**Kick-off: tracked asparagus harvesting robot**

A harvest contractor leases machines to greenhouse growers who can't find enough pickers. It wants a battery-driven tracked robot that follows a white floor strip along the aisle, finds ripe spears in the beds on both sides, cuts them and lays them in a crate it carries. We'll build 40 a year. The contractor's own mechanics will service them on site with hand tools.

**Size and mass.** When it isn't picking, no wider than 430 mm and no longer than 1050 mm. Empty mass at most 80 kg. One person lifts the tail round by hand, with a pull of 330 N.

**Crate.** The growers' lattice crate, 516 x 364 x 166 mm, holding 10 kg.

**Harvest.**
- Spears are 8 to 22 mm thick and weigh up to 0.1 kg.
- They stand up to 800 mm from the aisle's middle, on either side, and are cut as low as 100 mm above the aisle floor.
- Allow 60 N of cutting and holding force from each side of the spear.
- One spear every 20 s, day or night.

**Travel.** 0.2 m/s, 10 degree ramps, boards and hoses 25 mm high, and turning on the spot at the row's end.

**Power.** 24 V, track drives rated 100 W each, ten hours on a charge.

**Safety.** One stop button, which must survive a 200 N blow. It stops travel, picking and cutting, and no single welded contact may defeat it. Anything held up may sink after a stop but must not drop.

**Environment.** Damp soil, drips and splashes, up to 45 °C.

**Making it.** We have the usual machine-builder's shop: welding, lathes, mills, saws, presses, printers and an assembly floor. Local suppliers do casting, moulding, sheet work, gears, rubber, springs, coating and circuit boards.

**Design reasoning**

**What the aisle asks**

I size the drives for 90 kg: the 80 kg limit plus a full crate. On a 10 degree ramp that needs 90 x 9.81 x sin 10° = 153 N, plus about 88 N if rolling drag is a tenth of the weight.

Turning on the spot is harder. The road wheels span 576 mm. With a friction of 0.6 the scrubbing moment is 0.6 x 883 x 0.576 / 4 = 76 N m. Over tracks 290 mm apart, that is 263 N a track, or 307 N with its half of the drag.

**One arm for two beds**

A gantry over both beds would be 1600 mm wide, in an aisle that allows 430. Two arms would double the arm's mass and wiring. So one arm stands on the aisle's middle and turns 180 degrees each way.

The units don't fit end to end either. Crate 516, battery case 267, control box 291 and tower 200 add up to 1274 mm, against 1050. I stack the crate over the control box, and that over the battery. The arm's tower stands ahead of them.

**Tracks that give way to a board**

Each side has a bought ANSI 40 roller chain of 144 links, with a rubber block on every second link. Five road wheels and a raised nose wheel run on the plates that carry the blocks, and the chain passes clear in their groove.

A rigid frame with one track on a 25 mm board would roll the cart by atan(25/290) = 4.9 degrees. That moves a hand 800 mm out by about 69 mm. So each frame rocks on an 18 mm cross axle, against a 150 N gas strut with 32 mm of stroke. The stroke gives 5.1 degrees, which lifts the front road wheel 31 mm. A board still lifts the axle on its side, by about 10 mm from under the front road wheel and by more from near the axle, so the arm mustn't pick while a track stands on one. The strut acts 359 mm from the axle, so it starts to yield at 150 x 359 / 349 = 154 N on that wheel, plus what the frame's own weight adds.

The drive is a 24 V, 100 W gearmotor with a spring-applied brake. Its 14 N m on a 50.7 mm pitch radius gives 276 N, and its 17 N m peak gives 335 N for the short turns. At 300 degrees a second the 317.5 mm pitch circumference gives 0.26 m/s.

The wheels are turned acetal. At 45 °C acetal outgrows a pressed bearing by about 0.04 mm a side, so each bearing sits in a knurled steel cup that keys into the wheel.

**A frame that is lifted by its tail**

Two bent hoops of 22 x 2 steel tube, with posts, sills and ledges, are welded into the chassis. At 40 a year, sawn tube and laser-cut plate need no tooling. The handle is 16 x 1.5 tube with 62 mm legs that lean back. A 330 N lift puts 330 x 0.809 x 62 / 2 = 8.3 N m into each foot, or 36 MPa.

**An arm with little torque to spare**

The links are 373 and 470 mm, then 50 mm between the wrist axes and 113 mm to the spear. With the upper arm level and the hand at cutting height, the spear is 20 + 373 + 391 + 163 = 947 mm from the base axis.

In that pose I estimate the shoulder's load as 9.81 x (0.39 kg x 0.87 + 0.10 x 0.93 + 0.35 x 0.60 + 0.75 x 0.17) = 7.6 N m. One large servo is rated at 4 N m, so two stand back to back and share a yoke, for 8 N m. With the whole arm stretched out level, the spear is 1.01 m from the shoulder and the load is about 8.1 N m, so the arm has to draw in before it lifts. The elbow needs about 3.8 of its 4 N m with the forearm level. Wrist pitch needs about 0.6 of 1.6.

On level ground the base servo has no weight to lift. On a 10 degree ramp the arm's 8 N m or so about the base axis asks 8 x sin 10° = 1.4 N m of it. Bringing 0.6 kg m² to 90 degrees a second in 0.4 s takes another 2.4, which leaves 0.2 of its 4 N m. A crossed roller bearing, 55 x 120 x 15, takes the tipping moment off that servo.

The links are 25 x 1.5 square aluminium tube. At 7.6 N m the stress is 7.3 MPa, and at both servos' stall 20, or about 61 at a screw hole's edge; 6063-T6 yields at about 170, so strength is no issue. Milled tongues join the forearm tube metal to metal, and printed covers only close the joints.

**Held before it parts, with one servo**

A second servo in the hand would add 9.81 x 0.082 x 0.87 = 0.7 N m at the shoulder, where 0.4 is left. So one servo turns a crank, and two links swing two jaws that carry both pads and blades.

The force of 60 N acts 29 mm from each jaw's pivot. A jaw turns at most 0.38 times as fast as the crank, so the servo needs 2 x 60 x 0.029 x 0.38 = 1.3 N m of its 1.6, before friction. Open, the blades' tips stand about 56 mm apart to take in a spear. At its seat a 22 mm spear clears each blade by about 2.5 mm.

The pads are soft sponge with a shallow groove. The grooves close to 3 mm, so an 8 mm spear is held. A 22 mm spear squeezes each pad by 9.5 of its 17 mm. The ground blades lie crossed like scissors under a wave spring. The highly loaded crank, levers and plates are 7075.

**Seeing the strip and the spears**

Two infrared depth cameras stand back to back on a portal, one for each bed, with a 3 W lamp on each side for night work. The strip camera and its lamp look down through panes under the nose, shaded by a rubber apron.

**Twenty amps through a turning base**

The servos above the base draw 3 x 4.4 + 3 x 2.3 = 20.1 A at stall. Since the base needs only half a turn each way, I avoid a slip ring. The wires are laced into a flat band that rolls in a loop between a drum on the hub and a fixed tray. What the drum takes up the tray gives off, so the length never changes. The band then climbs through the bearing to a fused board behind the shoulder.

**Two relays to stop, two to brake the arm**

The button has two normally closed contacts, each holding its own relay, and both relays stand in series in the drive supply. The reset current passes their back contacts, so a welded relay prevents a restart. The servos have no brakes. Two further changeover relays stand in series in their supply, under one hood 94 mm long, with one coil on each of the button's contacts. Dropped, either shorts the servos through 0.22 ohm, so their motors brake the sinking arm. A single relay, once welded, would leave the arm without power and unbraked, free to drop. With two, if the rear one welds, the front one still shorts the servos itself; if the front one welds, they reach the resistor through it and the rear one.

After each reset the computer first closes each of these two relays alone. A servo that answers then shows that the other has welded, and the computer starts neither arm nor tracks.

The button's bracket is 3 mm steel. A 200 N blow acts 39 mm from its screws: 7.8 N m on 63 mm³ is 124 MPa.

**Made forty at a time**

Plates are laser-cut, sheet parts folded, hubs turned and jaws milled. Covers and the cable's drum and tray are printed in PA12, since no mould pays at this number. Bought parts include the servos, gearmotors, bearings, chain, struts, battery, computer, cameras and crate.

**Building and servicing**

The chassis and track frames are welded and coated first. Then come the battery case, the tower, the track units and the arm from the shoulder outward. The battery is clamped in, the control box slides in above it, and the tray and crate go on last.

For service the stop button's bracket and the lid's three other screws are taken off, then the control lid lifts a little and slides out to the right. Chain tension is set by two rods a side. The battery charges in place through a tail socket; to lift it out, the control box and the crate's tray must come off.

**Check against the brief**

- Width: met, 388 mm over the tray's corner guards, with the arm turned back over the crate. Length: met, 947 mm with the nose wheels fully forward.
- Mass: met. The design figure is 65 kg; my group-by-group estimate is nearer 70, so it must be weighed.
- Tail lift, 330 N: met in the handle tube, 36 of 235 MPa. The weld to the 3 mm tail plate is to be tested, and so is whether that pull raises the tail, above all with a full crate. Acting 632 mm behind the front road wheels, it lifts 70 kg centred up to 304 mm behind them, or 240 with a full crate. That centre must be worked out before release, and the handle moved back if it lies farther.
- Crate and 10 kg: fits; the load is to be tested.
- Reach: met, 947 mm against 800, on both sides.
- Spear of 0.1 kg: not shown. My estimates, 7.6 of 8 N m at the shoulder at cutting height and 3.8 of 4 at the elbow, are too close to call. The arm must be weighed, and lightened or given stronger servos if they don't hold. Stretched out level the arm would need 8.1, so it must draw in first, and the hand can't gain mass.
- 60 N a side: to be tested. It takes 1.3 of 1.6 N m before friction, a thin margin. The thickest spears may need more than the servo's rated torque, with its limit set to 3 N m; to be tested.
- 20 s a spear: to be tested. Turning the base 90, the shoulder 67 and the crank 120 degrees, out and back, takes 2 x (1.0 + 1.1 + 0.8) = 5.8 s.
- Following the strip and finding ripe spears, day and night: to be tested.
- Speed: met, 0.26 m/s against 0.2. Ramp: met, 241 N of 552.
- Boards of 25 mm: 31 mm of wheel lift; ride to be tested.
- Turning on the spot: 307 N a track is above the rated 276 and below the 335 N peak; to be tested on soil. If the motor can't hold that peak for a turn, 60:1 gears in place of 50:1 give 331 N rated at 0.22 m/s.
- 24 V and 100 W drives: met.
- Ten hours: to be tested. The pack allows 25.2 x 44 / 10 = 111 W on average.
- Stop button, 200 N: met in the bracket, 124 of 235 MPa; the 1.5 mm box wall behind it and the button itself are to be tested. Stop circuit and the arm's slow sinking: to be tested. One welded contact: met in the circuit, since either of the two relays that brake the arm shorts the servos when the other has welded. The computer's search for a weld after each reset: to be tested.
- Splashes and 45 °C: to be tested. The control box won't stand a hose, and the servos have no seal beyond their cases, so sealed ones or boots must be found.
- Service with hand tools: met for whole units, which screws and nuts hold, though battery removal is slow. Wheel bearings are pressed in, so a worn wheel is changed whole.

design.py (build123d, millimetres) builds the pieces and their assembly, and ends with product, the parts list, where each made piece names the folder of its shop programs. Part 1 of 5:

FILE: design.py
"""Tracked asparagus harvesting robot: two rocking track units, a tube chassis with crate, and a five-axis servo arm that grips and cuts."""

import math
from contextlib import contextmanager
from functools import cache

from build123d import *

# x runs forward from the rear tip, y to the robot's left, z up from the floor.

# ---------------------------------------------------------------- pose, degrees
YAW = -80  # J1, from straight ahead
LEAN = 36  # J2, upper arm from upright
DROOP = 61  # forearm below level
HAND_DROOP = 3  # hand below level
SWING = 41  # J5

# ---------------------------------------------------------------- general
SIDES = (-1, 1)  # right, left
CLEAR = {2: 2.2, 2.5: 2.7, 3: 3.4, 4: 4.5, 5: 5.5, 6: 6.6, 8: 9}  # clearance holes
PITCH = {2: 0.4, 2.5: 0.45, 3: 0.5, 4: 0.7, 5: 0.8, 6: 1, 8: 1.25, 13: 1}  # coarse threads, and the charge socket's
TAP_DRILL = {2: 1.6, 2.5: 2.05, 3: 2.5, 4: 3.3, 5: 4.2, 6: 5, 8: 6.8}
CLINCH = {3: (4.2, 6.3, 1.5), 4: (5.4, 7.9, 2), 6: (8.7, 11, 4)}  # clinch nuts: hole, body, height
SUNK_HEAD = {2.5: 5.6, 5: 11.2}  # countersunk heads
LARGE_WASHER = {2.5: (8, 2.7, 0.8), 6: (18, 6.4, 1.6), 8: (24, 8.4, 2)}  # ISO 7093 and DIN 9021: across, bore, thick
LEAD_IN, UNIT_FOOT, CAP_BORE = 0.5, 2, 8  # the last is the counterbore for an M4 head
RUBBER_GRIP = 0.15  # by which a rubber sleeve is over its hole, a side
UP, DOWN, FORE, AFT = (0, 0, 1), (0, 0, -1), (1, 0, 0), (-1, 0, 0)

# ---------------------------------------------------------------- track
TRACK_Y = 145  # middle of each track
CHAIN_PITCH, CHAIN_LINKS, TEETH = 12.7, 144, 25  # ANSI 40 roller chain with straight side plates
ROLLER_D, CHAIN_INSIDE, CHAIN_PLATE, CHAIN_H, CHAIN_PIN = 7.92, 7.95, 1.5, 11.8, 4
PITCH_R = CHAIN_PITCH / 2 / math.sin(math.pi / TEETH)
BLOCK_W, BLOCK_L, BLOCK_FOOT, BLOCK_CROWN = 54, 24, 8.3, 9  # rubber blocks; the foot is measured from the pitch line
SPROCKET = (270, 261)
NOSE_WHEEL = (813, 153)
ROAD_Z = 81
ROAD_WHEELS = [(114 + 144 * k, ROAD_Z) for k in range(5)]
WHEELS = [*ROAD_WHEELS, NOSE_WHEEL]
SPROCKET_OD, RIM_T, RIM_SCREWS, RIM_SCREW_R = 107, 6, 5, 30
SPROCKET_PHASE = 90 + math.degrees(math.atan2(NOSE_WHEEL[1] - SPROCKET[1], NOSE_WHEEL[0] - SPROCKET[0]))  # a roller sits where the top run leaves
DISC_D, DISC_T, SPIGOT_D, SPIGOT_L, RIM_THREAD = 80, 12, 40, 18, 7.5  # sprocket hub
WHEEL_W, GROOVE_D, GROOVE_W = 50, 86, 19  # the groove only guides the chain
WHEEL_D = round(2 * (PITCH_R + BLOCK_FOOT - CHAIN_PLATE) - 0.1, 1)  # the rims run on the plates that carry the blocks
DISH_D, DISH_DEEP = 74, 3
WHEEL_HUB = WHEEL_W - 2 * DISH_DEEP
BEARING_ID, BEARING_OD, BEARING_W, BEARING_RING = 12, 32, 10, 18.4  # 6201-2RS, sealed on both sides and greased for life
CUP_D, CUP_FLANGE_D, CUP_T, CUP_HOLE, CUP_SEAT = 36, 40, 1.5, 27, BEARING_OD - 0.02  # each bearing is pressed into a steel cup, N7
WHEEL_BORE, WHEEL_EDGE = CUP_D - 0.1, 2  # the cups' knurl bites 0.25 a side, and the acetal outgrows them by 0.05 a side at 50 C
AXLE_D, AXLE_THREAD = 16, 16

# ---------------------------------------------------------------- track frame
SKIRT_Y, SKIRT_T = 180, 3  # outer face
INNER_Y, INNER_T = 109, 4  # face toward the chassis
FRAME_GAP = SKIRT_Y - SKIRT_T - INNER_Y - INNER_T
AXLE_L = FRAME_GAP - 0.4  # slips between the coated plates, which its screws then draw up
SPACER_D, SPACER_BORE, SPACER_L = 17, BEARING_ID - 0.03, (AXLE_L - WHEEL_HUB) / 2  # pressed on the axle
AXLE_STUD_OUT = 10
FRAME_BOTTOM, FRAME_TOP, FRAME_FRONT = 60, 175, 847
FRAME_LOWER = [(8, 132), (8, FRAME_BOTTOM), (775, FRAME_BOTTOM), (FRAME_FRONT, 112), (FRAME_FRONT, FRAME_TOP)]
FRAME_SHOULDER = (60, FRAME_TOP)
COVER_X = (175, 716)  # the skirt's folded top
SKIRT_HOLES = [((555, 154), 16), ((596, 154), 16), *(((251 + 227 * k, 159), 6) for k in range(3))]
MOTOR_PLATE = [(320, FRAME_TOP), (320, 293), (216, 293), (114, FRAME_TOP)]
MOTOR_PLATE_HOLES = [(212, 202), (288, 191)]
TENSION_SLOT = (-12, 20)  # travel of the nose axle: forward it takes up 2% of wear, and the whole is more than a block's two links
PIVOT = (341, 149)
PIVOT_D, LINER_OD, LINER_L, LINER_FLANGE, LINER_T = 18, 20, 17, 26, 1  # flanged plain bush
PIVOT_AXLE_D = PIVOT_D - 0.05
BUSH_D, BOSS_D, BOSS_T = 24.8, 41, 3
PIVOT_END = SKIRT_Y + BOSS_T + LINER_T + 0.2
GUARD_T = 2
GUARD_TIP, GUARD_PEAK = (0, 132), (125, 237)
GUARD_LOWER = [(219, 182), (219, 176), (66, FRAME_BOTTOM), (0, FRAME_BOTTOM)]
GUARD_BOLTS = [(24, 122), (149, 160)]
NOSE_X, NOSE_L, NOSE_TOP = 752, 57, 278  # bracket that bridges the track
EAR_W, EAR_T, CHEEK_T, EAR_R = 37, 10, 3, 14  # ear and cheek make the clevis for the strut's foot
TAB_W, TAB_H, TAB_T = 14, 36, 4
PULL_T, PULL_H, PULL_X = 8, 20, (-10, 13)  # tension block; a nut on its stud draws the axle forward, and the axle bolt clamps it there
PULL_STUD, PULL_THREAD = 50, 8
STRUT_Y, STRUT_TOP, STRUT_FOOT = 126, (568, 428), (750, 293)
STRUT_L = math.dist(STRUT_TOP, STRUT_FOOT)
STRUT_D, STRUT_BODY, STRUT_ROD, STRUT_STROKE, EYE_D, EYE_T = 28, (18, 148), 10, 32, 22, 11.6
PIN_D, PIN_L, FOOT_PIN_L = 8, 12, 16  # ISO 7379 shoulder screws, M6
MOTOR_SIDE, MOTOR_DROP, MOTOR_BOLTS, MOTOR_THREAD, GEARBOX_L, MOTOR_L = 90, 18, 73.5, 15, 62, 107  # 90 mm gearmotor
MOTOR_BOSS, SHAFT_D, KEY_W, KEY_L, KEY_SEAT, KEYWAY = 34, 15, 5, 25, 3, 2.3  # DIN 6885 key
SHAFT_L = TRACK_Y + RIM_T / 2 + DISC_T - INNER_Y - 0.3

# ---------------------------------------------------------------- chassis
TUBE_D, TUBE_WALL, HOOP_Y = 22, 2, 90
HOOP_START, HOOP_SLOPE, HOOP_R, HOOP_Z, POST_X = (69, 150), 54, 160, STRUT_TOP[1], 611
HOOP_KNEE = HOOP_START[0] + (HOOP_Z - HOOP_START[1]) / math.tan(math.radians(HOOP_SLOPE))
HOOP_TANGENT = HOOP_R * math.tan(math.radians(HOOP_SLOPE / 2))
HOOP_RISE = math.dist(HOOP_START, (HOOP_KNEE, HOOP_Z)) - HOOP_TANGENT  # straight lengths
HOOP_RUN = POST_X + TUBE_D / 2 - HOOP_KNEE - HOOP_TANGENT
SILL_X, SILL_Z, SILL_T = (48, 622), (128, 168), 4
SILL_Y = HOOP_Y + TUBE_D / 2
POST_FOOT = 132
AXLE_BOSS_D, AXLE_BOSS_L, AXLE_BOSS_SCREW = 30, 24, 8
AXLE_BOSS_Y = INNER_Y - LINER_T - 0.2
BEARER_X, BEARER_W, BEARER_T = (375, 565), 30, 4
LEDGE_T, LEDGE_FRONT, LEDGE_W, LEDGE_NECK = 5, 666, 172, 140
STRUT_BOSS_D, STRUT_BOSS_THREAD = 14, 14
STRUT_BOSS_L = STRUT_Y - PIN_L / 2 - (HOOP_Y - TUBE_D / 2)
TAIL_PLATE, TAIL_T, TAIL_HOLE = (2, 142), 3, (16, -45)  # along the stays
HANDLE_AT, HANDLE_D, HANDLE_WALL, HANDLE_W, HANDLE_H, HANDLE_R = 68, 16, 1.5, 124, 62, 30
SWITCH_AT, SWITCH_BOX, SWITCH_WALL = 111, (50, 110, 37), 2
SWITCH_BASE, SWITCH_BASE_T, SWITCH_SCREWS = (40, 28), 2, [(-12, 20), (12, 20)]
SWITCH_BASE_W = SWITCH_BOX[1] - 2 * SWITCH_WALL - 0.2
ROCKER_Y, RESET_Y = -28, 4
CHARGE_AT, CHARGE_NECK = (TAIL_HOLE[0], -TAIL_HOLE[1]), 13  # SP13 sealed socket in the tail plate

# ---------------------------------------------------------------- battery case and control box
CASE_T = 1.5
CASE_X, CASE_W, CASE_Z = (330, 597), 190, (SILL_Z[1] + BEARER_T, 328.5)
CASE_FLOOR = CASE_Z[0] + CASE_T
CASE_LIP, CASE_LIP_SCREW, CASE_LIP_Y = 34, 27, 70
CASE_SCREW_Y, CLAMP_SCREW_Y = 80, 73.5  # the latter between battery and hoop
BATTERY, BATTERY_X = (225, 130, 140), 447
BATTERY_FRONT = BATTERY_X + BATTERY[0] / 2
BATTERY_LEAD, LEAD_BLOCK = (50, 296), (3, 24, 30)  # where the pack's two wires leave its front and the case
BATTERY_STOP, BATTERY_PAD = (20, 120, 25), 3  # the pack stands between a welded angle and a foam pad
CLAMP_W, CLAMP_T, CLAMP_TUBE, CLAMP_TUBE_WALL = 25, 3, 10, 1.5
CLAMP_TUBE_L = BATTERY[2] + BATTERY_PAD - 1  # the clamp is screwed down on two tubes, and squeezes its pad by a third
BOX_X, BOX_W, BOX_TOP = (292, 583), 210, 388
BOX_Z = CASE_Z[1]
BOX_FLOOR = BOX_Z + CASE_T
BOX_INNER_W = BOX_W - 2 * CASE_T
LID_PLAY = 1.2  # for both coats and both folds; the lid's right wall is screwed flat to the tray, so all of it lies on the left
LID_W = BOX_W + LID_PLAY
BOX_INNER_X = (BOX_X[0] + 3.5, BOX_X[1] - 3.5)  # the lid's end lips hang over these walls
LID_END, LID_SEAL = 10, (8, 2)  # the foam seal is squeezed by a quarter
SEAM_GAP = 0.4
LID_SCREWS = [(310, 370), (572, 370)]
LID_LIP, LID_LIFT, LIP_SCREWS = 15, 12.5, [(x, BOX_TOP - 9) for x, _ in LID_SCREWS]  # left side
LIP_SLOT = (8, 6)  # the heads of these screws seat on the tray and hold the lip down by its slots
STOP_SCREWS = [LID_SCREWS[0], (310, 350)]
GROMMET_HOLE, GROMMET_WALL, GROMMET_LIP = 16, 2, 2
BOX_HOLE, GROMMET_Z = 18, 346  # each lead has a split grommet of its own, in a hole that its plug passes
REAR_LEADS = {"right motor": (-68, 6), "stop": (-44, 4), "reset": (-12, 4), "main switch": (12, 4), "charge": (44, 6), "left motor": (68, 6)}  # y and diameter
FRONT_LEADS = {"servos": (-44, 6), "signals": (-12, 4), "lamps": (12, 4), "computer": (44, 4)}
PAIR_Y = -68  # the drivers' bus and the servo relays' lead share a grommet with two bores
BATTERY_Y, BATTERY_WIRE, BATTERY_POLES = 68, 4, 7.2  # two wires of 4 mm2, as far apart as the poles of an XT60
DRIVER, DRIVERS, DRIVER_HOLES = (96, 62, 30), [(381, -62), (381, 62)], (88, 50)
CONVERTER, CONVERTER_AT, CONVERTER_HOLES = (64, 42, 22), (381, 0), (56, 0)  # computer supply
POWER_BOARD, POWER_BOARD_AT, POWER_BOARD_HOLES, BOARD_T, STANDOFF = (126, 170), (499, 0), (116, 160), 1.6, 6
BOARD_CORNER, BOARD_HOLE, BOARD_PROPS = 2, 3.2, [(-42, 22), (-38, -28), (-8, -78), (24, -16)]  # more posts stand by the plugs and relays
PLUGS = {"battery": (28, BATTERY_Y), "right drive": (4, -77), "left drive": (22, -77), "servos": (40, -77), "charge": (-55, 68), "main switch": (-55, 55), "computer": (-55, 28),
         "reset": (-55, -8), "stop": (-55, -21), "enable": (-55, -37), "signals": (-55, -52), "lamps": (-55, -68), "servo relay": (-20, -49)}  # on the power board
STOP_AT, STOP_Y, STOP_HOLE, STOP_T, STOP_PANEL = (271, 374), -129, 22.3, 3, 38  # 22 mm panel hole

# ---------------------------------------------------------------- tray and crate
RAIL_X, RAIL, RAIL_T = (98, 541), 30, 3
RAIL_Y, RAIL_TOP = SILL_Y + RAIL_T, HOOP_Z + TUBE_D / 2 + RAIL_T
TIE_X, TIE_D, TIE_THREAD, RAIL_BOLTS = 114, 16, 12, (388, 529)
TRAY_SCREW_X, TRAY_SCREW_Y = (140, 230), 87
CRATE_X, CRATE, CRATE_WALL, CRATE_RIB, CRATE_FOOT = 240, (516, 364, 166), 2, 7, 4
CRATE_RIBS_X, CRATE_RIBS_Y, CRATE_BANDS, CRATE_BOSS = (60, 199, 243), (120, 166), (37, 138), (208, 132, 128, 12)
CRATE_RIM_RIBS, CRATE_LOW_BAND, CRATE_BOSS_BORE = (228, 144), (155, 12), 7  # short ribs under the rim; the lower band ends in slopes
MESH_Z, MESH_PITCH, MESH_HOLE = (44, 134), 19.5, 14.5
MESH_SIDE, MESH_END = [(-193, -66), (-54, 54), (66, 193)], [(-115, -45), (45, 115)]
TRAY, TRAY_T = (540, 382, 31), 2
TRAY_FRONT = CRATE_X + TRAY[0] / 2
CRATE_Z = RAIL_TOP + TRAY_T
CLIP_T, CLIP_LEG, CLIP_Z, CLIP_SCREWS, CLIP_SCREW_Y = 2, 26, (416, 472), (454, 466), 90
CORNER, CORNER_T = (85, 55, 40), 3
PAD_W, PAD_T, PAD_R, PAD_OUT, PAD_IN = 202, 5, 5, 76, 50

# ---------------------------------------------------------------- tower
TOWER_X, TOWER, TOWER_CORNER = 739, (200, 180), 3
PILLARS = [(TOWER_X + dx, dy) for dx in (-90, 90) for dy in (-80, 80)]
LOW_Z, MID_Z, DECK_Z, SHELF_T, DECK_T = 165, 290, 373, 5, 8  # undersides
PILLAR_AF, PILLAR_THREAD, STUD_L = 10, 15, 30
LOWER_PILLAR, UPPER_PILLAR = MID_Z - LOW_Z - SHELF_T, DECK_Z - MID_Z - SHELF_T
LEDGE_SCREWS = [(654, -45), (654, 45)]
COMPUTER, COMPUTER_X, COMPUTER_HOLES = (90, 124, 56), 707, (56, 90)
MODEM = (60, 84, 18)
HOOD, HOOD_X, HOOD_Y, HOOD_WALL, HOOD_DRAFT = (76, 71, 40), 794, 37, 2, 6
WINDOW_X, WINDOW_D, HOOD_SCREW, MODULE, MODULE_HOLES, MODULE_Z = 781, 26, 26, 28, 22, 26
HOOD_ROOF, HOOD_CORNER, HOOD_HOLE = 2.5, 9, 12  # the hole passes the lead's plug, and a split grommet then shuts it
HOOD_SEAL, HOOD_GAP, PANE = (4, 3), 2, (32, 62, 2)  # the hood stands on its bosses, and its rim squeezes a foam seal by a third; a pane shuts the window from below
APRON_X, APRON_T, APRON_W, APRON_NECK, APRON_Z = 818, 2, 210, 176, (10, 112)
ANGLE, ANGLE_T, ANGLE_L, APRON_SCREWS, STRIP_H, STRIP_T = 20, 2, 140, (-55, 0, 55), 14, 2
ANGLE_SCREW_X, APRON_SCREW_Z = APRON_X - 12, LOW_Z - 12
SERVO_SUPPLY, SERVO_SUPPLY_AT, SERVO_SUPPLY_HOLES = (74, 74, 32), (692, 0), (66, 40)
ADAPTER, ADAPTER_AT, ADAPTER_HOLES = (20, 50, 22), (822, 49), (0, 36)
LAMP, LAMP_AT, LAMP_HOLES = (30, 18, 20), (672, 78), (20, 10)  # work lamps at the shelf's edges, which shine out under the struts and aft of their clevises
RELAY_HOOD, RELAY_HOOD_AT, RELAY_HOOD_SCREWS = (94, 50, 34), (788, -48), [(-38, -16), (38, -16)]
RELAY, RELAYS_AT, RELAY_TAB, RELAY_SCREW = (28, 28, 26), [(762, -42), (814, -42)], (12, 12, 2), (0, -21)  # two in series, so that one may weld
RESISTOR, RESISTOR_AT, RESISTOR_HOLES = (19, 11, 10), (790, -58), [(-7, 8), (7, -8)]
CONDUIT_D, SERVO_LEAD, COIL_LEAD, LEAD_Z = 10, (-32, 7), (-46, 4), 308  # y and diameter of the leads at the relay
SHELF_HOLES, SHELF_HOLE_D = [(700, -62), (700, 62)], 24
TIE_Z, TIE_LOOP, TIE_BAND = (328, 337), (13.5, 15), (3.6, 1)  # cable ties hold the arm's feed to the left front pillar
PORTAL_X, PORTAL_T, PORTAL_R, PORTAL_W, PORTAL_LEG, PORTAL_TOP, PORTAL_BAR, PORTAL_FOOT = 606, 5, 6, 118, 22, 553, 8, 31
PORTAL_SCREW_X, MOUNT_BOLTS = 629, (546, 534)
PORTAL_Y = (PORTAL_W - PORTAL_LEG) / 2
CAMERA, CAMERA_Y, CAMERA_Z, CAMERA_TILT, CAMERA_HOLES = (90, 25, 25), 75, 561, 22, 45  # two M3 holes in its back
CAMERA_X = PORTAL_X + PORTAL_T / 2
MOUNT_PLATE, MOUNT_W = (56, 5, 18), 16  # the camera takes 3 mm of screw

# ---------------------------------------------------------------- servos: the axis is z, the case runs toward -x
LARGE = dict(length=58.5, width=33.5, thick=44, head=13.75, horn=26, proud=2.6, screw=2.5, circle=22, sides=((-4, -36), 16), foot=(16, 16), corners=((10.5, -41.5), 27))
SMALL = dict(length=46.5, width=28.5, thick=34, head=11.25, horn=20.5, proud=2, screw=2, circle=16, sides=((-4, -28), 12), foot=(16, 12), corners=((8, -32), 22))
SERVO_THREAD, HORN_T = 4.5, 4  # M2.5 in every case hole
SERVO_PANEL, CASE_SCREW = (22, 16, 0.3), (5.2, 2.5)  # a sunk panel in each servo's head; the large case's screws lie in counterbores of its front face
IDLER_BORE, BUS_SOCKET = (6, 8), (12, 4, 5)  # each idler is hollow, and opens on a bus socket under the back cover
BUS_PLUG_H, BUS_PLUG_LEAD = 5, 3.2  # an angled plug stands so high, and its lead leaves so far toward the servo's foot
LARGE_TAIL, SMALL_TAIL = LARGE["length"] - LARGE["head"], SMALL["length"] - SMALL["head"]

# ---------------------------------------------------------------- arm base
J1_X = 760
RING_ID, RING_OD, RING_H, RING_PITCH, RING_INNER_R, RING_OUTER_R, RING_SINK = 55, 120, 15, 85, 32.5, 52.5, 5.4  # bolted crossed roller bearing
RING_SEAT, RING_SEAT_D, PILOT_D, DECK_HOLE = 2, RING_OD + 0.06, RING_ID - 0.04, 92
RING_TOP = DECK_Z + RING_SEAT
SHIM_T, J1_FLOAT_HOLE = 1, 4.2  # the servo's screws can move 0.85 each way in the shelf
HORN_Z = MID_Z + SHELF_T + SHIM_T + LARGE["thick"] + LARGE["proud"]
HUB_H = RING_TOP - RING_H - HORN_Z
HORN_HOLE, HORN_SEAT, HORN_SEAT_DEEP = 10, LARGE["horn"] + 0.05, 1.5  # the hub centres the horn
HUB_D, HUB_BORE, HUB_FLOOR, HUB_FLANGE_T, FLANGE_D, PILOT_H = 50, 40, 3, 5, 76, 3
HUB_PORT, HUB_PORT_WAY = 20, 45  # a slot that the feed's plugs pass
FEED_WIRES = ((3.5, "red plastic"), (3.5, "black rubber"), (3, "black rubber"))  # plus, minus and the data pair stand on each other, laced into a band
FEED_T, FEED_H, FEED_Z, FEED_WALL = FEED_WIRES[0][0], sum(d for d, _ in FEED_WIRES), HORN_Z + HUB_FLOOR, 2
DRUM_R, DRUM_LIP_R, DRUM_SCREW_R, DRUM_GRIP, CHEEK_R, CHEEK_WAY = 40, 46, 31, 5.5, 9, 21  # the band winds on a drum, and turns into the hub's slot round a cheek
DRUM_H = HUB_H - HUB_FLANGE_T - HUB_FLOOR
FEED_LOOP_R, FEED_LOOP_AT = 17, 190  # its loop rolls between drum and tray, 64 degrees each way from here for the base's 180
FEED_TRAY_R, FEED_TRAY_SPAN, FEED_TRAY_H, FEED_TAIL = DRUM_R + FEED_T + 2 * FEED_LOOP_R, (90, 275), 14, 36
FEED_POSTS, FEED_POST_R, FEED_POST_D, FEED_POST_GRIP = (110, 180, 255), FEED_TRAY_R + 6, 10, 4
TABLE_Z, TABLE_T, TABLE_AF, TABLE_PORT = 387, 6, 124, (-12, 18)
TABLE_TOP = TABLE_Z + TABLE_T
RISER_BORE = 46
SHOULDER_X, SHOULDER_Z, SHOULDER_Y = 20, 449, 25  # from the J1 axis; each servo's middle
CRADLE_L, CRADLE_WALL, CRADLE_H, CRADLE_TOE, CRADLE_SCREWS, CRADLE_SINK = 94, 3, 28, (8, 5), (18, 76), 4.5
CRADLE_FLOOR = SHOULDER_Z - LARGE_TAIL - TABLE_TOP
CRADLE_GAP = LARGE["width"] + 0.1
HUB_BOARD, HUB_BOARD_X, HUB_BOARD_HOLES = (30, 56), -43, [(-11, -14), (-11, 14)]
HUB_PLUGS = {"feed": (-12.3, 0), "data": (-10.8, 23), "elbow": (4.6, -22.5), "right shoulder": (4.6, -11.2), "left shoulder": (4.6, 11.2), "wrist": (4.6, 22.5)}
PLUG_PEG = (5.8, 3)  # each Micro-Fit 3.0 outlet has a peg so far ahead of its pins
HUB_COVER, HUB_COVER_WALL, HUB_COVER_EAR, HUB_COVER_FOOT = (35, 61, 35), 1.6, (-38, 35.5), 2.5

# ---------------------------------------------------------------- arm: x runs along each link, -z is its front
ARM_TUBE, ARM_WALL, ARM_CORNER = 25, 1.5, 0.5
TUBE_SLOT = ARM_TUBE + 0.2
FORK_PLAY = 0.3  # each fork slips over its horns, and its screws draw it up
YOKE = dict(span=2 * (SHOULDER_Y + LARGE["thick"] / 2 + LARGE["proud"]) + FORK_PLAY, reach=32, half=15, t=3, servo=LARGE, screws=(76, 16), screw=4, port=18, eye=12)
ELBOW_FORK = dict(span=LARGE["thick"] + 2 * LARGE["proud"] + FORK_PLAY, reach=32, half=15, t=3, servo=LARGE, screws=(16, 12), screw=2.5, port=0, eye=12)
WRIST_FORK = dict(span=SMALL["thick"] + 2 * SMALL["proud"] + FORK_PLAY, reach=25, half=12, t=2, servo=SMALL, screws=(12, 12), screw=2.5, port=0, eye=8)
ROOT_X, ROOT_Z, ROOT_SHOULDER, ROOT_TOP_W, ROOT_THREAD = (YOKE["reach"], 59), (-31, 15), 42, 66, 9
ROOT_W = YOKE["span"] + 2 * YOKE["t"]
ROOT_SCREWS = [(x, y) for x in (39, 52) for y in (-5, 5)]
SLEEVE_END, SLEEVE_FRONT, SOCKET_WALL, SLEEVE_SCREWS, SLEEVE_GRIP = 136, -34, 2, [(78, 0), (120, 0)], 5.5
NUT_PLATE_X, NUT_PLATE_W, NUT_PLATE_T = (34.5, 127), 19, 5
UPPER_TUBE_X, UPPER_ARM = (33, 391), 373
FOOT_T, FOOT_LIP, FOOT_R, ACCESS_D = 7, 2, 2, 5.5
ELBOW_OFFSET = ARM_TUBE / 2 + FOOT_T + LARGE_TAIL
FOREARM, FORE_TUBE_X, SOCKET_DEEP, SOCKET_BOLTS, TUBE_PORT = 470, (38, 430), (36, 44), (8, 30), (19, 16)  # bolts and cable port from each tube end; the lead's plug passes the port's bush
SOCKET_BORE = ARM_TUBE + 0.4
SOCKET = SOCKET_BORE + 2 * SOCKET_WALL
SOCKET_SHORT, SOCKET_BOSS = 0.3, (8, 2.5)  # each socket ends short of the fork or servo, and a boss stands round each screw's head
TONGUE_W, TONGUE_H, TONGUE_L, TONGUE_THREAD = 7, ARM_TUBE - 2 * ARM_WALL - 0.2, 35, 7.5  # the tube is screwed to a metal tongue in each end
WRIST = 2 * WRIST_FORK["reach"]

# ---------------------------------------------------------------- hand: from the J5 axis
HAND_GAP, SHELL_WALL, SHELL_BACK = 8, 2, 5.5
SHELL_NOTCH = (14, 7)  # round the grip servo's bus socket, and open below
SHELL_HOLE = 2.9  # ISO 273 medium for M2.5
SHELL_X = SMALL_TAIL + HAND_GAP
GRIP_X = SHELL_X + SHELL_BACK + SMALL["head"]
HAND_END = GRIP_X + SMALL_TAIL
HAND_W, HAND_Z = SMALL["width"] + 0.2 + 2 * SHELL_WALL, SMALL["thick"] / 2
SHELL_H = SMALL["thick"] - 0.6  # the plates bear on the servos' cases and stay clear of the printed shell
HAND_PLATE_T, HAND_PLATE_X, DOWEL_D, DOWEL_L = 4, 27, 5, 10
JAW_PIVOT, JAW_OPEN, GRIP_TURN = (GRIP_X + 24, 11), 38, 120  # each jaw opens so far for this turn of the crank
JAW_PIVOTS = [(JAW_PIVOT[0], s * JAW_PIVOT[1]) for s in SIDES]
DOWEL_HOLE, PIVOT_HOLE, JAW_SCREW_HOLE, JAW_THREAD = DOWEL_D - 0.03, DOWEL_D + 0.1, 3.1, 7.5  # pressed, running, close on M3
LEVER_BUSH, BUSH_FLANGE = 7, (10, 1)  # PTFE-lined flanged bush 5 x 7 x 5; the right jaw hangs on its flange
BLADE_SPRING = (8, 5.3, 1.8)  # across, bore and fitted height; 2.8 free. It presses the left blade on the right one with 30 N, and takes up 0.4 either way
JAW_Z, BLADE_Z = (HAND_Z + HAND_PLATE_T + gap for gap in (BUSH_FLANGE[1], BLADE_SPRING[2]))  # the levers lie so far above the middle, the left blade so far below
JAW_PLAN, JAW_CORNER = [(98, 5), (98, 21), (126, 21), (130, 15), (130, 5)], 4  # only the pads meet, so no hard lip can bite a spear
JAW_SEAM_Z, JAW_SEAM = 11.5, (0.6, 0.4)
JAW_SCREWS, SPEAR_X = [(102, 17), (124, 17)], 113
CUT_FORCE = 60  # newtons on each jaw: blade and pad on a 12 mm spear
PAD_PLAN = [(0, 1.5), (8, 0.3), (13, 0.3), (13, 10), (4.5, 18.5)]  # half, from the spear's axis: the shallow groove holds the thinnest spear before the blades have cut through it
PAD_LAYER = 20  # two to a jaw
PAD_CORNER = 8
CRANK_R, LEVER_R, LEVER_T, LEVER_EYES = 4.5, 12, 4, (11, 7.6, 7.2)  # a jaw turns 0.38 times as fast as the crank at most, and 0.21 times as it shuts, 28 degrees short of dead centre on the left and 43 on the right
CRANK_W, CRANK_FLOOR, CRANK_LEAD, CRANK_SPREAD = 10, 3, 150, 145  # when shut, the two pins stand about CRANK_LEAD from straight ahead
CRANK_Z, LINK_Z = HAND_Z + SMALL["proud"], JAW_Z + LEVER_T
CRANK_T = LINK_Z - CRANK_Z
LINK_L, LINK_W, LINK_EYE, LINK_BOW, LINK_T, LINK_PLAY = 23.5, 6, 7.6, 2.5, 3, 0.1  # bowed to pass the crank's other pin; 830 N at the servo's stall bend it to 160 MPa
LINK_BORE, LINK_PIN, LINK_PIN_SHANK, LINK_PIN_HEAD = 4.5, 4, 3.8, 1  # each pin is pressed in up to its shoulder
LINK_PIN_HOLE, LINK_JOURNAL, LINK_GRIP = LINK_PIN - 0.03, LINK_BORE - 0.04, LINK_T + 2 * LINK_PLAY
E_CLIP, E_GROOVE = (7, 3.2, 0.6), 0.65  # DIN 6799 3.2
BLADE_T, BLADE_EYE, BLADE_TIP, BLADE_LAP, BLADE_BEVEL = 1.5, 11, 128, 2, 20
BLADE_EDGE = (JAW_PIVOT[0] - BLADE_EYE / 2, BLADE_TIP)


def radial(r, angle, about=(0, 0)):
    return (about[0] + r * math.cos(math.radians(angle)), about[1] + r * math.sin(math.radians(angle)))


def ring(r, count, start=0, about=(0, 0)):
    return [radial(r, start + 360 * k / count, about) for k in range(count)]


def grid(size, about=(0, 0)):
    """The corners of a rectangle; two points if one side is 0."""
    return sorted({(about[0] + i * size[0] / 2, about[1] + j * size[1] / 2) for i in SIDES for j in SIDES})


def shifted(points, by):
    return [(x + by[0], y + by[1]) for x, y in points]


def bearing_to(a, b):
    return math.degrees(math.atan2(b[1] - a[1], b[0] - a[0]))


def lever_pin(side):
    """Where a link meets its jaw lever: on the left of either pivot, so that the jaws turn against each other."""
    pivot, crank = (JAW_PIVOT[0], side * JAW_PIVOT[1]), CRANK_PINS[side]
    far = math.dist(pivot, crank)
    return radial(LEVER_R, bearing_to(pivot, crank) - math.degrees(math.acos((far ** 2 + LEVER_R ** 2 - LINK_L ** 2) / (2 * far * LEVER_R))), pivot)


CRANK_PINS = {s: radial(CRANK_R, CRANK_LEAD - s * CRANK_SPREAD / 2, (GRIP_X, 0)) for s in SIDES}
LEVER_PINS = {s: lever_pin(s) for s in SIDES}
TRAY_FIXINGS = [(x - CASE_LIP_SCREW, s * CASE_LIP_Y) for x in (CASE_X[0] + CASE_T, CASE_X[1]) for s in SIDES]
CASE_FIXINGS = [(x, s * CASE_SCREW_Y) for x in BEARER_X for s in SIDES]
CLAMP_FIXINGS = [(BATTERY_X, s * CLAMP_SCREW_Y) for s in SIDES]
UNIT_FIXINGS = [*(p for at in DRIVERS for p in grid(DRIVER_HOLES, at)), *grid(CONVERTER_HOLES, CONVERTER_AT)]
POWER_BOARD_POSTS = grid(POWER_BOARD_HOLES) + BOARD_PROPS
BOARD_FIXINGS = [(POWER_BOARD_AT[0] + x, POWER_BOARD_AT[1] + y) for x, y in POWER_BOARD_POSTS]
MOTOR_FIXINGS = grid((MOTOR_BOLTS, MOTOR_BOLTS), (0, -MOTOR_DROP))
PORTAL_FIXINGS = [(PORTAL_SCREW_X, s * PORTAL_Y) for s in SIDES]
HOOD_FIXINGS = [(WINDOW_X, s * HOOD_Y + k * HOOD_SCREW) for s in SIDES for k in SIDES]
ANGLE_FIXINGS = [(ANGLE_SCREW_X, s * HOOD_Y) for s in SIDES]
COMPUTER_FIXINGS = grid(COMPUTER_HOLES, (COMPUTER_X, 0))
J1_FIXINGS = [(J1_X - x, s * LARGE["corners"][1] / 2) for x in LARGE["corners"][0] for s in SIDES]
SUPPLY_FIXINGS = grid(SERVO_SUPPLY_HOLES, SERVO_SUPPLY_AT)
LAMP_FIXINGS = [p for s in SIDES for p in grid(LAMP_HOLES, (LAMP_AT[0], s * LAMP_AT[1]))]
ADAPTER_FIXINGS = grid(ADAPTER_HOLES, ADAPTER_AT)
RELAY_FIXINGS = shifted(RELAYS_AT, RELAY_SCREW)
RELAY_HOOD_FIXINGS = shifted(RELAY_HOOD_SCREWS, RELAY_HOOD_AT)
RESISTOR_FIXINGS = shifted(RESISTOR_HOLES, RESISTOR_AT)
DRUM_FIXINGS = [radial(DRUM_SCREW_R, HUB_PORT_WAY + turn) for turn in (90, 180, 270)]
FEED_TRAY_FIXINGS = [radial(FEED_POST_R, angle, (J1_X, 0)) for angle in FEED_POSTS]
CRADLE_FIXINGS = grid(CRADLE_SCREWS, (SHOULDER_X, 0))
HUB_BOARD_FIXINGS = [(HUB_BOARD_X + x, y) for x, y in HUB_BOARD_HOLES]
HUB_COVER_FIXINGS = [(HUB_COVER_EAR[0], s * HUB_COVER_EAR[1]) for s in SIDES]
GRIP_FIXINGS = [(GRIP_X - x, s * SMALL["corners"][1] / 2) for x in SMALL["corners"][0] for s in SIDES]
SWING_FIXINGS = [(-SMALL["corners"][0][1], s * SMALL["corners"][1] / 2) for s in SIDES]


# ================================================================ features that many pieces share

def facing(at, way=UP, x=None):
    """A place at a point, with its z along way."""
    return Plane(origin=at, z_dir=way, x_dir=x).location


def on(points, z, way=UP):
    """Places on a level face."""
    return [facing((*p, z), way, FORE) for p in points]


def beside(points, y, side):
    """Places on a face that looks to one side; the points are (x, z)."""
    return [facing((x, y, z), (0, side, 0), FORE) for x, z in points]


def ahead(points, x, way=FORE):
    """Places on a face that looks forward or back; the points are (y, z)."""
    return [facing((x, *p), way, (0, 1, 0)) for p in points]


def about(size, middle=0):
    return (middle - size / 2, middle + size / 2)


def block(x, y, z, mode=Mode.ADD):
    with Locations((min(x), min(y), min(z))):
        Box(abs(x[1] - x[0]), abs(y[1] - y[0]), abs(z[1] - z[0]), align=Align.MIN, mode=mode)


def bosses(d, height, places):
    with Locations(*places):
        Cylinder(d / 2, height, align=(Align.CENTER, Align.CENTER, Align.MIN))


def holes(d, depth, places):
    """Holes that go in against each place's z."""
    with Locations(*places):
        Cylinder(d / 2, depth, align=(Align.CENTER, Align.CENTER, Align.MAX), mode=Mode.SUBTRACT)


def tapped(m, depth, places):
    """Blind threads, drilled three pitches deeper."""
    holes(m, depth, places)
    holes(TAP_DRILL[m], depth + 3 * PITCH[m], places)


def sunk(m, depth, places):
    """Clearance holes with a 90 degree countersink."""
    with Locations(*places):
        CounterSinkHole(CLEAR[m] / 2, SUNK_HEAD[m] / 2, depth, 90)


def pierce(d, points):
    """Round holes in a sketch."""
    with Locations(*points):
        Circle(d / 2, mode=Mode.SUBTRACT)


def outline(*points, mode=Mode.ADD):
    """A polygon in a sketch, whichever way round its points go."""
    area = sum(a[0] * b[1] - b[0] * a[1] for a, b in zip(points, points[1:] + points[:1]))
    return Polygon(*(points if area > 0 else points[::-1]), align=None, mode=mode)


def bar(a, b, width, mode=Mode.ADD):
    """A round-ended bar or slot in a sketch."""
    with Locations(((a[0] + b[0]) / 2, (a[1] + b[1]) / 2)):
        SlotCenterToCenter(math.dist(a, b), width, rotation=bearing_to(a, b), mode=mode)


def turned(*points):
    """A piece of revolution about z, from its (radius, z) outline."""
    with BuildPart() as piece:
        with BuildSketch(Plane.XZ):
            outline(*points)
        revolve(axis=Axis.Z)
    return piece.part


def flange(start, end, height, t, r=None, plane=Plane.XY):
    """A square fold in sheet that lies on the plane, left of start to end. Its outside stands on that line, and the sheet stops r + t short of it."""
    r, a, b = r or t, Vector(*start), Vector(*end)
    along = (b - a).normalized()
    with BuildPart() as fold:
        with BuildSketch(Plane(origin=a, x_dir=Vector(*UP).cross(along), z_dir=along)):
            with Locations((r + t, r + t)):
                Circle(r + t)
                Circle(r, mode=Mode.SUBTRACT)
            Rectangle(r + t, r + t, align=Align.MIN, mode=Mode.INTERSECT)
            with Locations((0, r + t)):
                Rectangle(t, height - r - t, align=Align.MIN)
        extrude(amount=(b - a).length)
    return plane.location * fold.part


def channel(x, width, height, t):
    """Sheet folded to a U along x, its floor on z = 0."""
    with BuildPart() as piece:
        block(x, about(width - 4 * t), (0, t))
        add(flange((x[0], -width / 2), (x[1], -width / 2), height, t))
        add(flange((x[1], width / 2), (x[0], width / 2), height, t))
    return piece.part


def pan(x, width, height, t):
    """Sheet with four walls folded up and open corners, its floor on z = 0."""
    (x0, x1), y, back = x, width / 2, 2 * t
    with BuildPart() as piece:
        block((x0 + back, x1 - back), about(width - 2 * back), (0, t))
        holes(2 * t, t, on(grid((x1 - x0 - 2 * back, width - 2 * back), ((x0 + x1) / 2, 0)), t))  # corner reliefs
        short = back + t
        add(flange((x0 + short, -y), (x1 - short, -y), height, t))
        add(flange((x1, short - y), (x1, y - short), height, t))
        add(flange((x1 - short, y), (x0 + short, y), height, t))
        add(flange((x0, y - short), (x0, short - y), height, t))
    return piece.part


def closed_pan(x, width, sides, ends, t):
    """The same with walls that meet at the corners; sides: the heights of the walls at -y and +y."""
    y, back = width / 2, 2 * t
    with BuildPart() as piece:
        add(pan(x, width, min(ends, *sides), t))
        for s, height, end in zip(SIDES, sides, x):
            block(x, (s * y, s * (y - t)), (back, height))
            block((end, end - s * t), about(width - 2 * (t + SEAM_GAP)), (back, ends))
    return piece.part


def mirrored(shape, plane):
    with BuildPart() as piece:
        add(shape)
        mirror(about=plane, mode=Mode.REPLACE)
    return piece.part


# ================================================================ track frames: plates are drawn as seen from the right, x forward and y up

def axle_holes():
    pierce(CLEAR[8], ROAD_WHEELS)
    bar(*((NOSE_WHEEL[0] + dx, NOSE_WHEEL[1]) for dx in TENSION_SLOT), CLEAR[8], Mode.SUBTRACT)
    pierce(BUSH_D + 0.2, [PIVOT])


@cache
def make_left_skirt():
    fold = FRAME_TOP - 2 * SKIRT_T
    with BuildPart() as skirt:
        with BuildSketch() as side:
            outline(*FRAME_LOWER, FRAME_SHOULDER)
            fillet(side.vertices(), 5)
            outline((COVER_X[0], fold), (COVER_X[1], fold), (COVER_X[1], FRAME_TOP), (COVER_X[0], FRAME_TOP), mode=Mode.SUBTRACT)
            for x in (COVER_X[0] - SKIRT_T / 2, COVER_X[1] + SKIRT_T / 2):  # bend reliefs
                bar((x, fold - 1), (x, FRAME_TOP), SKIRT_T, Mode.SUBTRACT)
            axle_holes()
            pierce(CLEAR[6], GUARD_BOLTS)
            for at, d in SKIRT_HOLES:
                pierce(d, [at])
        extrude(amount=SKIRT_T)
        add(flange((COVER_X[1], FRAME_TOP), (COVER_X[0], FRAME_TOP), SKIRT_T + FRAME_GAP, SKIRT_T))
    return skirt.part


def make_right_skirt():
    return mirrored(make_left_skirt(), Plane.XY)


def make_inner_plate():
    with BuildPart() as plate:
        with BuildSketch() as side:
            outline(*FRAME_LOWER, *MOTOR_PLATE, FRAME_SHOULDER)
            fillet(side.vertices(), 5)
            with Locations((NOSE_X, FRAME_TOP)):
                Rectangle(NOSE_L, NOSE_TOP - SKIRT_T - FRAME_TOP, align=(Align.CENTER, Align.MIN))
            axle_holes()
            pierce(MOTOR_BOSS + 0.4, [SPROCKET])
            pierce(CLEAR[6], [(SPROCKET[0] + x, SPROCKET[1] + y) for x, y in MOTOR_FIXINGS])
            pierce(6, MOTOR_PLATE_HOLES)
        extrude(amount=INNER_T)
    return plate.part


@cache
def make_left_tail_guard():
    """Covers the rear wheel; its folded edge reaches across the track."""
    inward = bearing_to(GUARD_TIP, GUARD_PEAK) - 90
    with BuildPart() as guard:
        with BuildSketch():
            outline(radial(2 * GUARD_T, inward, GUARD_TIP), radial(2 * GUARD_T, inward, GUARD_PEAK), *GUARD_LOWER)
            pierce(CLEAR[6], GUARD_BOLTS)
        extrude(amount=GUARD_T)
        add(flange(GUARD_PEAK, GUARD_TIP, SKIRT_Y + GUARD_T - INNER_Y - INNER_T - 2, GUARD_T))
    return guard.part


def make_right_tail_guard():
    return mirrored(make_left_tail_guard(), Plane.XY)


def make_nose_bracket():
    """Stands on the skirt and reaches across the track to the inner plate's tongue."""
    with BuildPart() as bracket:
        block(about(NOSE_L), (0, NOSE_TOP - FRAME_TOP - 2 * SKIRT_T), (0, SKIRT_T))
        add(flange((NOSE_L / 2, NOSE_TOP - FRAME_TOP), (-NOSE_L / 2, NOSE_TOP - FRAME_TOP), SKIRT_Y - INNER_Y, SKIRT_T))
    return bracket.part


def clevis_plate(t, hole):
    foot = NOSE_TOP - STRUT_FOOT[1]
    with BuildPart() as ear:
        with BuildSketch():
            with BuildLine():
                Polyline(radial(EAR_R, 165), (-EAR_W / 2, foot), (EAR_W / 2, foot), radial(EAR_R, 15))
                ThreePointArc(radial(EAR_R, 15), (0, EAR_R), radial(EAR_R, 165))
            make_face()
            pierce(hole, [(0, 0)])
        extrude(amount=t)
    return ear.part


def make_strut_ear():
    return clevis_plate(EAR_T, 6)


def make_strut_cheek():
    return clevis_plate(CHEEK_T, PIN_D + 0.5)


def make_tension_tab():
    with BuildPart() as tab:
        with BuildSketch():
            RectangleRounded(TAB_W, TAB_H, 2)
            pierce(CLEAR[5], [(0, 0)])
        extrude(amount=TAB_T)
    return tab.part


def make_tension_block():
    with BuildPart() as piece:
        with BuildSketch():
            with Locations((sum(PULL_X) / 2, 0)):
                RectangleRounded(PULL_X[1] - PULL_X[0], PULL_H, 3)
            pierce(CLEAR[8], [(0, 0)])
        extrude(amount=PULL_T)
        holes(5, PULL_X[1], ahead([(0, PULL_T / 2)], PULL_X[1]))
    return piece.part


def make_pivot_bush():
    r, bore, end = BUSH_D / 2, LINER_OD / 2, INNER_Y - SKIRT_Y
    return turned((bore, end + LEAD_IN), (bore + LEAD_IN, end), (r - LEAD_IN, end), (r, end + LEAD_IN), (r, 0), (BOSS_D / 2, 0), (BOSS_D / 2, BOSS_T - 1), (BOSS_D / 2 - 1, BOSS_T), (bore + LEAD_IN, BOSS_T), (bore, BOSS_T - LEAD_IN))


# ================================================================ running gear

def make_track_wheel():
    """The two rims carry the load, and the chain passes clear in the groove; a bearing cup is pressed into each dished face."""
    bore, hub, face = WHEEL_BORE / 2, WHEEL_HUB / 2, WHEEL_W / 2
    half = [(bore, hub - LEAD_IN), (bore + LEAD_IN, hub), (DISH_D / 2 - DISH_DEEP, hub), (DISH_D / 2, face),
            (WHEEL_D / 2 - WHEEL_EDGE, face), (WHEEL_D / 2, face - WHEEL_EDGE), (WHEEL_D / 2, GROOVE_W / 2), (GROOVE_D / 2, GROOVE_W / 2)]
    return turned(*half, *((r, -z) for r, z in half[::-1]))


def make_bearing_cup():
    """Its flange bears on z = 0. The knurl keys it to the wheel, which lies between the two cups' flanges."""
    r, seat, end = CUP_D / 2, CUP_SEAT / 2, -BEARING_W - CUP_T
    return turned((CUP_HOLE / 2, end), (r - LEAD_IN, end), (r, end + LEAD_IN), (r, 0), (CUP_FLANGE_D / 2, 0), (CUP_FLANGE_D / 2, CUP_T), (seat + LEAD_IN, CUP_T), (seat, CUP_T - LEAD_IN), (seat, -BEARING_W), (CUP_HOLE / 2, -BEARING_W))


def make_wheel_axle():
    seat, end, shoulder = BEARING_ID / 2, AXLE_L / 2, WHEEL_HUB / 2 - BEARING_W
    half = [(0, end), (seat - LEAD_IN, end), (seat, end - LEAD_IN), (seat, shoulder), (AXLE_D / 2, shoulder)]
    with BuildPart() as axle:
        add(turned(*half, *((r, -z) for r, z in half[::-1])))
        tapped(8, AXLE_THREAD, [facing((0, 0, s * end), (0, 0, s)) for s in SIDES])
    return axle.part


def sleeve(outside, bore, length):
    with BuildPart() as piece:
        bosses(outside, length, on([(0, 0)], 0))
        holes(bore, length, on([(0, 0)], length))
    return piece.part


def make_wheel_spacer():
    """Its chamfer leads the wheel in between the plates."""
    bore, r = SPACER_BORE / 2, SPACER_D / 2
    return turned((bore, 0), (r, 0), (r, SPACER_L - 1), (r - 1, SPACER_L), (bore, SPACER_L))


def make_sprocket_rim():
    """For ANSI 40 chain: the roller seats of ISO 606, with straight flanks"""
    seat, spread, tip = ROLLER_D / 2 + 0.1, 62, SPROCKET_OD / 2
    step = 360 / TEETH
    with BuildPart() as rim:
        with BuildSketch():
            with BuildLine():
                for k in range(TEETH):
                    roller = radial(PITCH_R, k * step)
                    come, go = (radial(seat, k * step + 180 + way * spread, roller) for way in (1, -1))
                    Line(radial(tip, (k - 0.43) * step), come)
                    ThreePointArc(come, radial(PITCH_R - seat, k * step), go)
                    Polyline(go, radial(tip, (k + 0.43) * step), radial(tip, (k + 0.57) * step))
            make_face()
            pierce(SPIGOT_D + 0.3, [(0, 0)])
            pierce(CLEAR[4], ring(RIM_SCREW_R, RIM_SCREWS))
        extrude(amount=RIM_T)
    return rim.part


def make_sprocket_hub():
    r, bore = SPIGOT_D / 2, SHAFT_D / 2
    with BuildPart() as hub:
        add(turned((bore, LEAD_IN - SPIGOT_L), (bore + LEAD_IN, -SPIGOT_L), (r - 1, -SPIGOT_L), (r, 1 - SPIGOT_L), (r, 0), (DISC_D / 2, 0), (DISC_D / 2, DISC_T - 1), (DISC_D / 2 - 1, DISC_T), (bore, DISC_T)))
        block((0, bore + KEYWAY), about(KEY_W), (-SPIGOT_L, DISC_T), Mode.SUBTRACT)  # DIN 6885 keyway
        tapped(4, RIM_THREAD, on(ring(RIM_SCREW_R, RIM_SCREWS), 0, DOWN))
    return hub.part

def chain_links():
    """The middle of every link, clockwise from where the top run leaves the sprocket. On the sprocket the rollers lie on the pitch line; on a wheel, the middle of each link does."""
    hubs = [SPROCKET, NOSE_WHEEL, ROAD_WHEELS[-1], ROAD_WHEELS[0]]
    runs = list(zip(hubs, hubs[1:] + hubs[:1]))
    step = sum(math.dist(a, b) for a, b in runs) / (CHAIN_LINKS - TEETH)
    halves, s = [], 0
    for (a, b), after in zip(runs, runs[1:] + runs[:1]):
        way = bearing_to(a, b)
        straight, wrap = math.dist(a, b) / step, (way - bearing_to(*after)) % 360 * TEETH / 360
        while s < straight + wrap - 1e-6:
            turn = max(0, s - straight) * 360 / TEETH
            halves.append((radial(PITCH_R, way + 90 - turn, b) if turn else radial(s * step, way, radial(PITCH_R, way + 90, a)), way - turn))
            s += 0.5
        s -= straight + wrap
    pins = [p for p, _ in halves[::2]]
    return [Location(((p[0] + q[0]) / 2, (p[1] + q[1]) / 2, 0), bearing_to(p, q)) if math.dist(middle, SPROCKET) < PITCH_R + CHAIN_PITCH else Location((*middle, 0), way)
            for p, q, (middle, way) in zip(pins, pins[1:] + pins[:1], halves[1::2])]


def link_plates(inside):
    with BuildPart() as plates:
        with BuildSketch(Plane.XY.offset(inside / 2), Plane.XY.offset(-inside / 2 - CHAIN_PLATE)):
            SlotCenterToCenter(CHAIN_PITCH, CHAIN_H)
        extrude(amount=CHAIN_PLATE)
    return plates.part


def along_chain(shape, first):
    return [shape.solid().moved(at) for at in chain_links()[first::2]]


def inner_link():
    with BuildPart() as link:
        add(link_plates(CHAIN_INSIDE))
        with GridLocations(CHAIN_PITCH, 0, 2, 1):
            Cylinder(ROLLER_D / 2, CHAIN_INSIDE)
    return link.part


def outer_link():
    """Carries the plate that a rubber block is bonded to, and on which the wheels run."""
    inside = CHAIN_INSIDE + 2 * CHAIN_PLATE + 0.1
    with BuildPart() as link:
        add(link_plates(inside))
        for s in SIDES:
            block(about(CHAIN_PITCH), (0, BLOCK_FOOT), (s * inside / 2, s * (inside / 2 + CHAIN_PLATE)))
        with GridLocations(CHAIN_PITCH, 0, 2, 1):
            Cylinder(CHAIN_PIN / 2, inside + 2 * CHAIN_PLATE + 2.4)
        block(about(BLOCK_L - 4), (BLOCK_FOOT - CHAIN_PLATE, BLOCK_FOOT), about(WHEEL_W))
    return link.part


def make_track_chain():
    inner, outer = along_chain(inner_link(), 0), along_chain(outer_link(), 1)
    with BuildPart() as chain:
        add(Compound(inner))
        add(Compound(outer))
    return chain.part


def make_track_blocks():
    top = ROAD_Z - PITCH_R
    with BuildPart() as rubber:
        with BuildSketch(Plane.ZY.offset(-BLOCK_L / 2)):
            with BuildLine():  # crowned across the track
                Polyline((-BLOCK_W / 2, top - BLOCK_CROWN), (-BLOCK_W / 2, BLOCK_FOOT), (BLOCK_W / 2, BLOCK_FOOT), (BLOCK_W / 2, top - BLOCK_CROWN))
                ThreePointArc((BLOCK_W / 2, top - BLOCK_CROWN), (0, top), (-BLOCK_W / 2, top - BLOCK_CROWN))
            make_face()
        extrude(amount=BLOCK_L, dir=AFT)
        with BuildSketch():
            Trapezoid(BLOCK_L + 3, top + 1, 81, align=(Align.CENTER, Align.MIN))
        extrude(amount=BLOCK_W, both=True, mode=Mode.INTERSECT)
        holes(8, 3, [facing((0, top, 0), (0, 1, 0))])
    return Part(Compound(along_chain(rubber.part, 1)).wrapped)


# ================================================================ chassis

def make_hoop():
    """Rear stay and top tube in one, mitred to the post; drawn as seen from the right."""
    bend, level = radial(HOOP_RISE, HOOP_SLOPE, HOOP_START), (HOOP_KNEE + HOOP_TANGENT, HOOP_Z)
    with BuildPart() as hoop:
        with BuildLine() as path:
            Line(HOOP_START, bend)
            RadiusArc(bend, level, HOOP_R)
            Line(level, (level[0] + HOOP_RUN, HOOP_Z))
        with BuildSketch(Plane(origin=HOOP_START, z_dir=radial(1, HOOP_SLOPE), x_dir=radial(1, HOOP_SLOPE + 90))):
            Circle(TUBE_D / 2)
            Circle(TUBE_D / 2 - TUBE_WALL, mode=Mode.SUBTRACT)
        sweep(path=path.line)
        with BuildSketch():
            outline((POST_X - TUBE_D, HOOP_Z - TUBE_D), (POST_X + TUBE_D, HOOP_Z - TUBE_D), (POST_X + TUBE_D, HOOP_Z + TUBE_D))
        extrude(amount=TUBE_D, both=True, mode=Mode.SUBTRACT)
        holes(CLEAR[5], 2 * TUBE_D, on([(x, HOOP_Z) for x in RAIL_BOLTS], TUBE_D))
        holes(STRUT_BOSS_D + 0.25, 2 * TUBE_D, on([STRUT_TOP], TUBE_D))
    return hoop.part


def make_post():
    with BuildPart() as post:
        add(sleeve(TUBE_D, TUBE_D - 2 * TUBE_WALL, HOOP_Z - POST_FOOT + TUBE_D))
        split(bisect_by=Plane(origin=(0, 0, HOOP_Z - POST_FOOT), z_dir=(-1, 0, 1)), keep=Keep.BOTTOM)
    return post.part


def make_sill():
    with BuildPart() as sill:
        with BuildSketch():
            with Locations((sum(SILL_X) / 2, sum(SILL_Z) / 2)):
                RectangleRounded(SILL_X[1] - SILL_X[0], SILL_Z[1] - SILL_Z[0], 5)
            pierce(AXLE_BOSS_D + 0.2, [PIVOT])
        extrude(amount=SILL_T)
    return sill.part


def make_axle_boss():
    r, bore = AXLE_BOSS_D / 2, PIVOT_D / 2
    with BuildPart() as boss:
        add(turned((bore, -AXLE_BOSS_L), (r, -AXLE_BOSS_L), (r, -LEAD_IN), (r - LEAD_IN, 0), (bore + LEAD_IN, 0), (bore, -LEAD_IN)))
        holes(6, r, ahead([(0, AXLE_BOSS_SCREW - AXLE_BOSS_L)], r))
    return boss.part


def make_pivot_axle():
    r = PIVOT_AXLE_D / 2
    with BuildPart() as axle:
        add(turned((0, -PIVOT_END), (r - 1, -PIVOT_END), (r, 1 - PIVOT_END), (r, PIVOT_END - 1), (r - 1, PIVOT_END), (0, PIVOT_END)))
        tapped(8, AXLE_THREAD, [facing((0, 0, s * PIVOT_END), (0, 0, s)) for s in SIDES])
    return axle.part


def make_bearer():
    with BuildPart() as bearer:
        with BuildSketch():
            RectangleRounded(BEARER_W, 2 * (SILL_Y + SILL_T), 2)
            pierce(CLEAR[6], grid((0, 2 * CASE_SCREW_Y)))
        extrude(amount=BEARER_T)
    return bearer.part


def make_ledge():
    """Ties the posts and carries the tower; the upper one carries the camera portal too."""
    rear, step = POST_X - TUBE_D / 2, POST_X + TUBE_D
    with BuildPart() as ledge:
        with BuildSketch() as plan:
            half = [(rear, LEDGE_W / 2), (step, LEDGE_W / 2), (step + (LEDGE_W - LEDGE_NECK) / 4, LEDGE_NECK / 2), (LEDGE_FRONT, LEDGE_NECK / 2)]
            outline(*half, *((x, -y) for x, y in half[::-1]))
            fillet(plan.vertices().group_by(Axis.X)[-1], 4)
            pierce(TUBE_D + 0.4, grid((0, 2 * HOOP_Y), (POST_X, 0)))
            pierce(CLINCH[6][0], LEDGE_SCREWS)
            pierce(5, PORTAL_FIXINGS)
        extrude(amount=LEDGE_T)
    return ledge.part


def make_strut_boss():
    r = STRUT_BOSS_D / 2
    with BuildPart() as boss:
        add(turned((0, -STRUT_BOSS_L), (r, -STRUT_BOSS_L), (r, -LEAD_IN), (r - LEAD_IN, 0), (0, 0)))
        tapped(6, STRUT_BOSS_THREAD, on([(0, 0)], 0))
    return boss.part


def make_tail_plate():
    with BuildPart() as plate:
        with BuildSketch():
            with Locations((sum(TAIL_PLATE) / 2, 0)):
                RectangleRounded(TAIL_PLATE[1] - TAIL_PLATE[0], 2 * HOOP_Y - TUBE_D, 2)
            pierce(GROMMET_HOLE, [TAIL_HOLE])
            pierce(CHARGE_NECK + 0.4, [CHARGE_AT])
        extrude(amount=TAIL_T)
    return plate.part


def make_handle():
    with BuildPart() as handle:
        with BuildLine(Plane.YZ) as path:
            FilletPolyline((-HANDLE_W / 2, 0), (-HANDLE_W / 2, HANDLE_H), (HANDLE_W / 2, HANDLE_H), (HANDLE_W / 2, 0), radius=HANDLE_R)
        with BuildSketch():
            with Locations((0, -HANDLE_W / 2)):
                Circle(HANDLE_D / 2)
                Circle(HANDLE_D / 2 - HANDLE_WALL, mode=Mode.SUBTRACT)
        sweep(path=path.line)
    return handle.part


def make_switch_base():
    with BuildPart() as base:
        add(channel(about(SWITCH_BASE[0]), SWITCH_BASE_W, SWITCH_BASE[1], SWITCH_BASE_T))
        holes(CLINCH[3][0], SWITCH_BASE_W, beside(SWITCH_SCREWS, SWITCH_BASE_W / 2, 1))
    return base.part
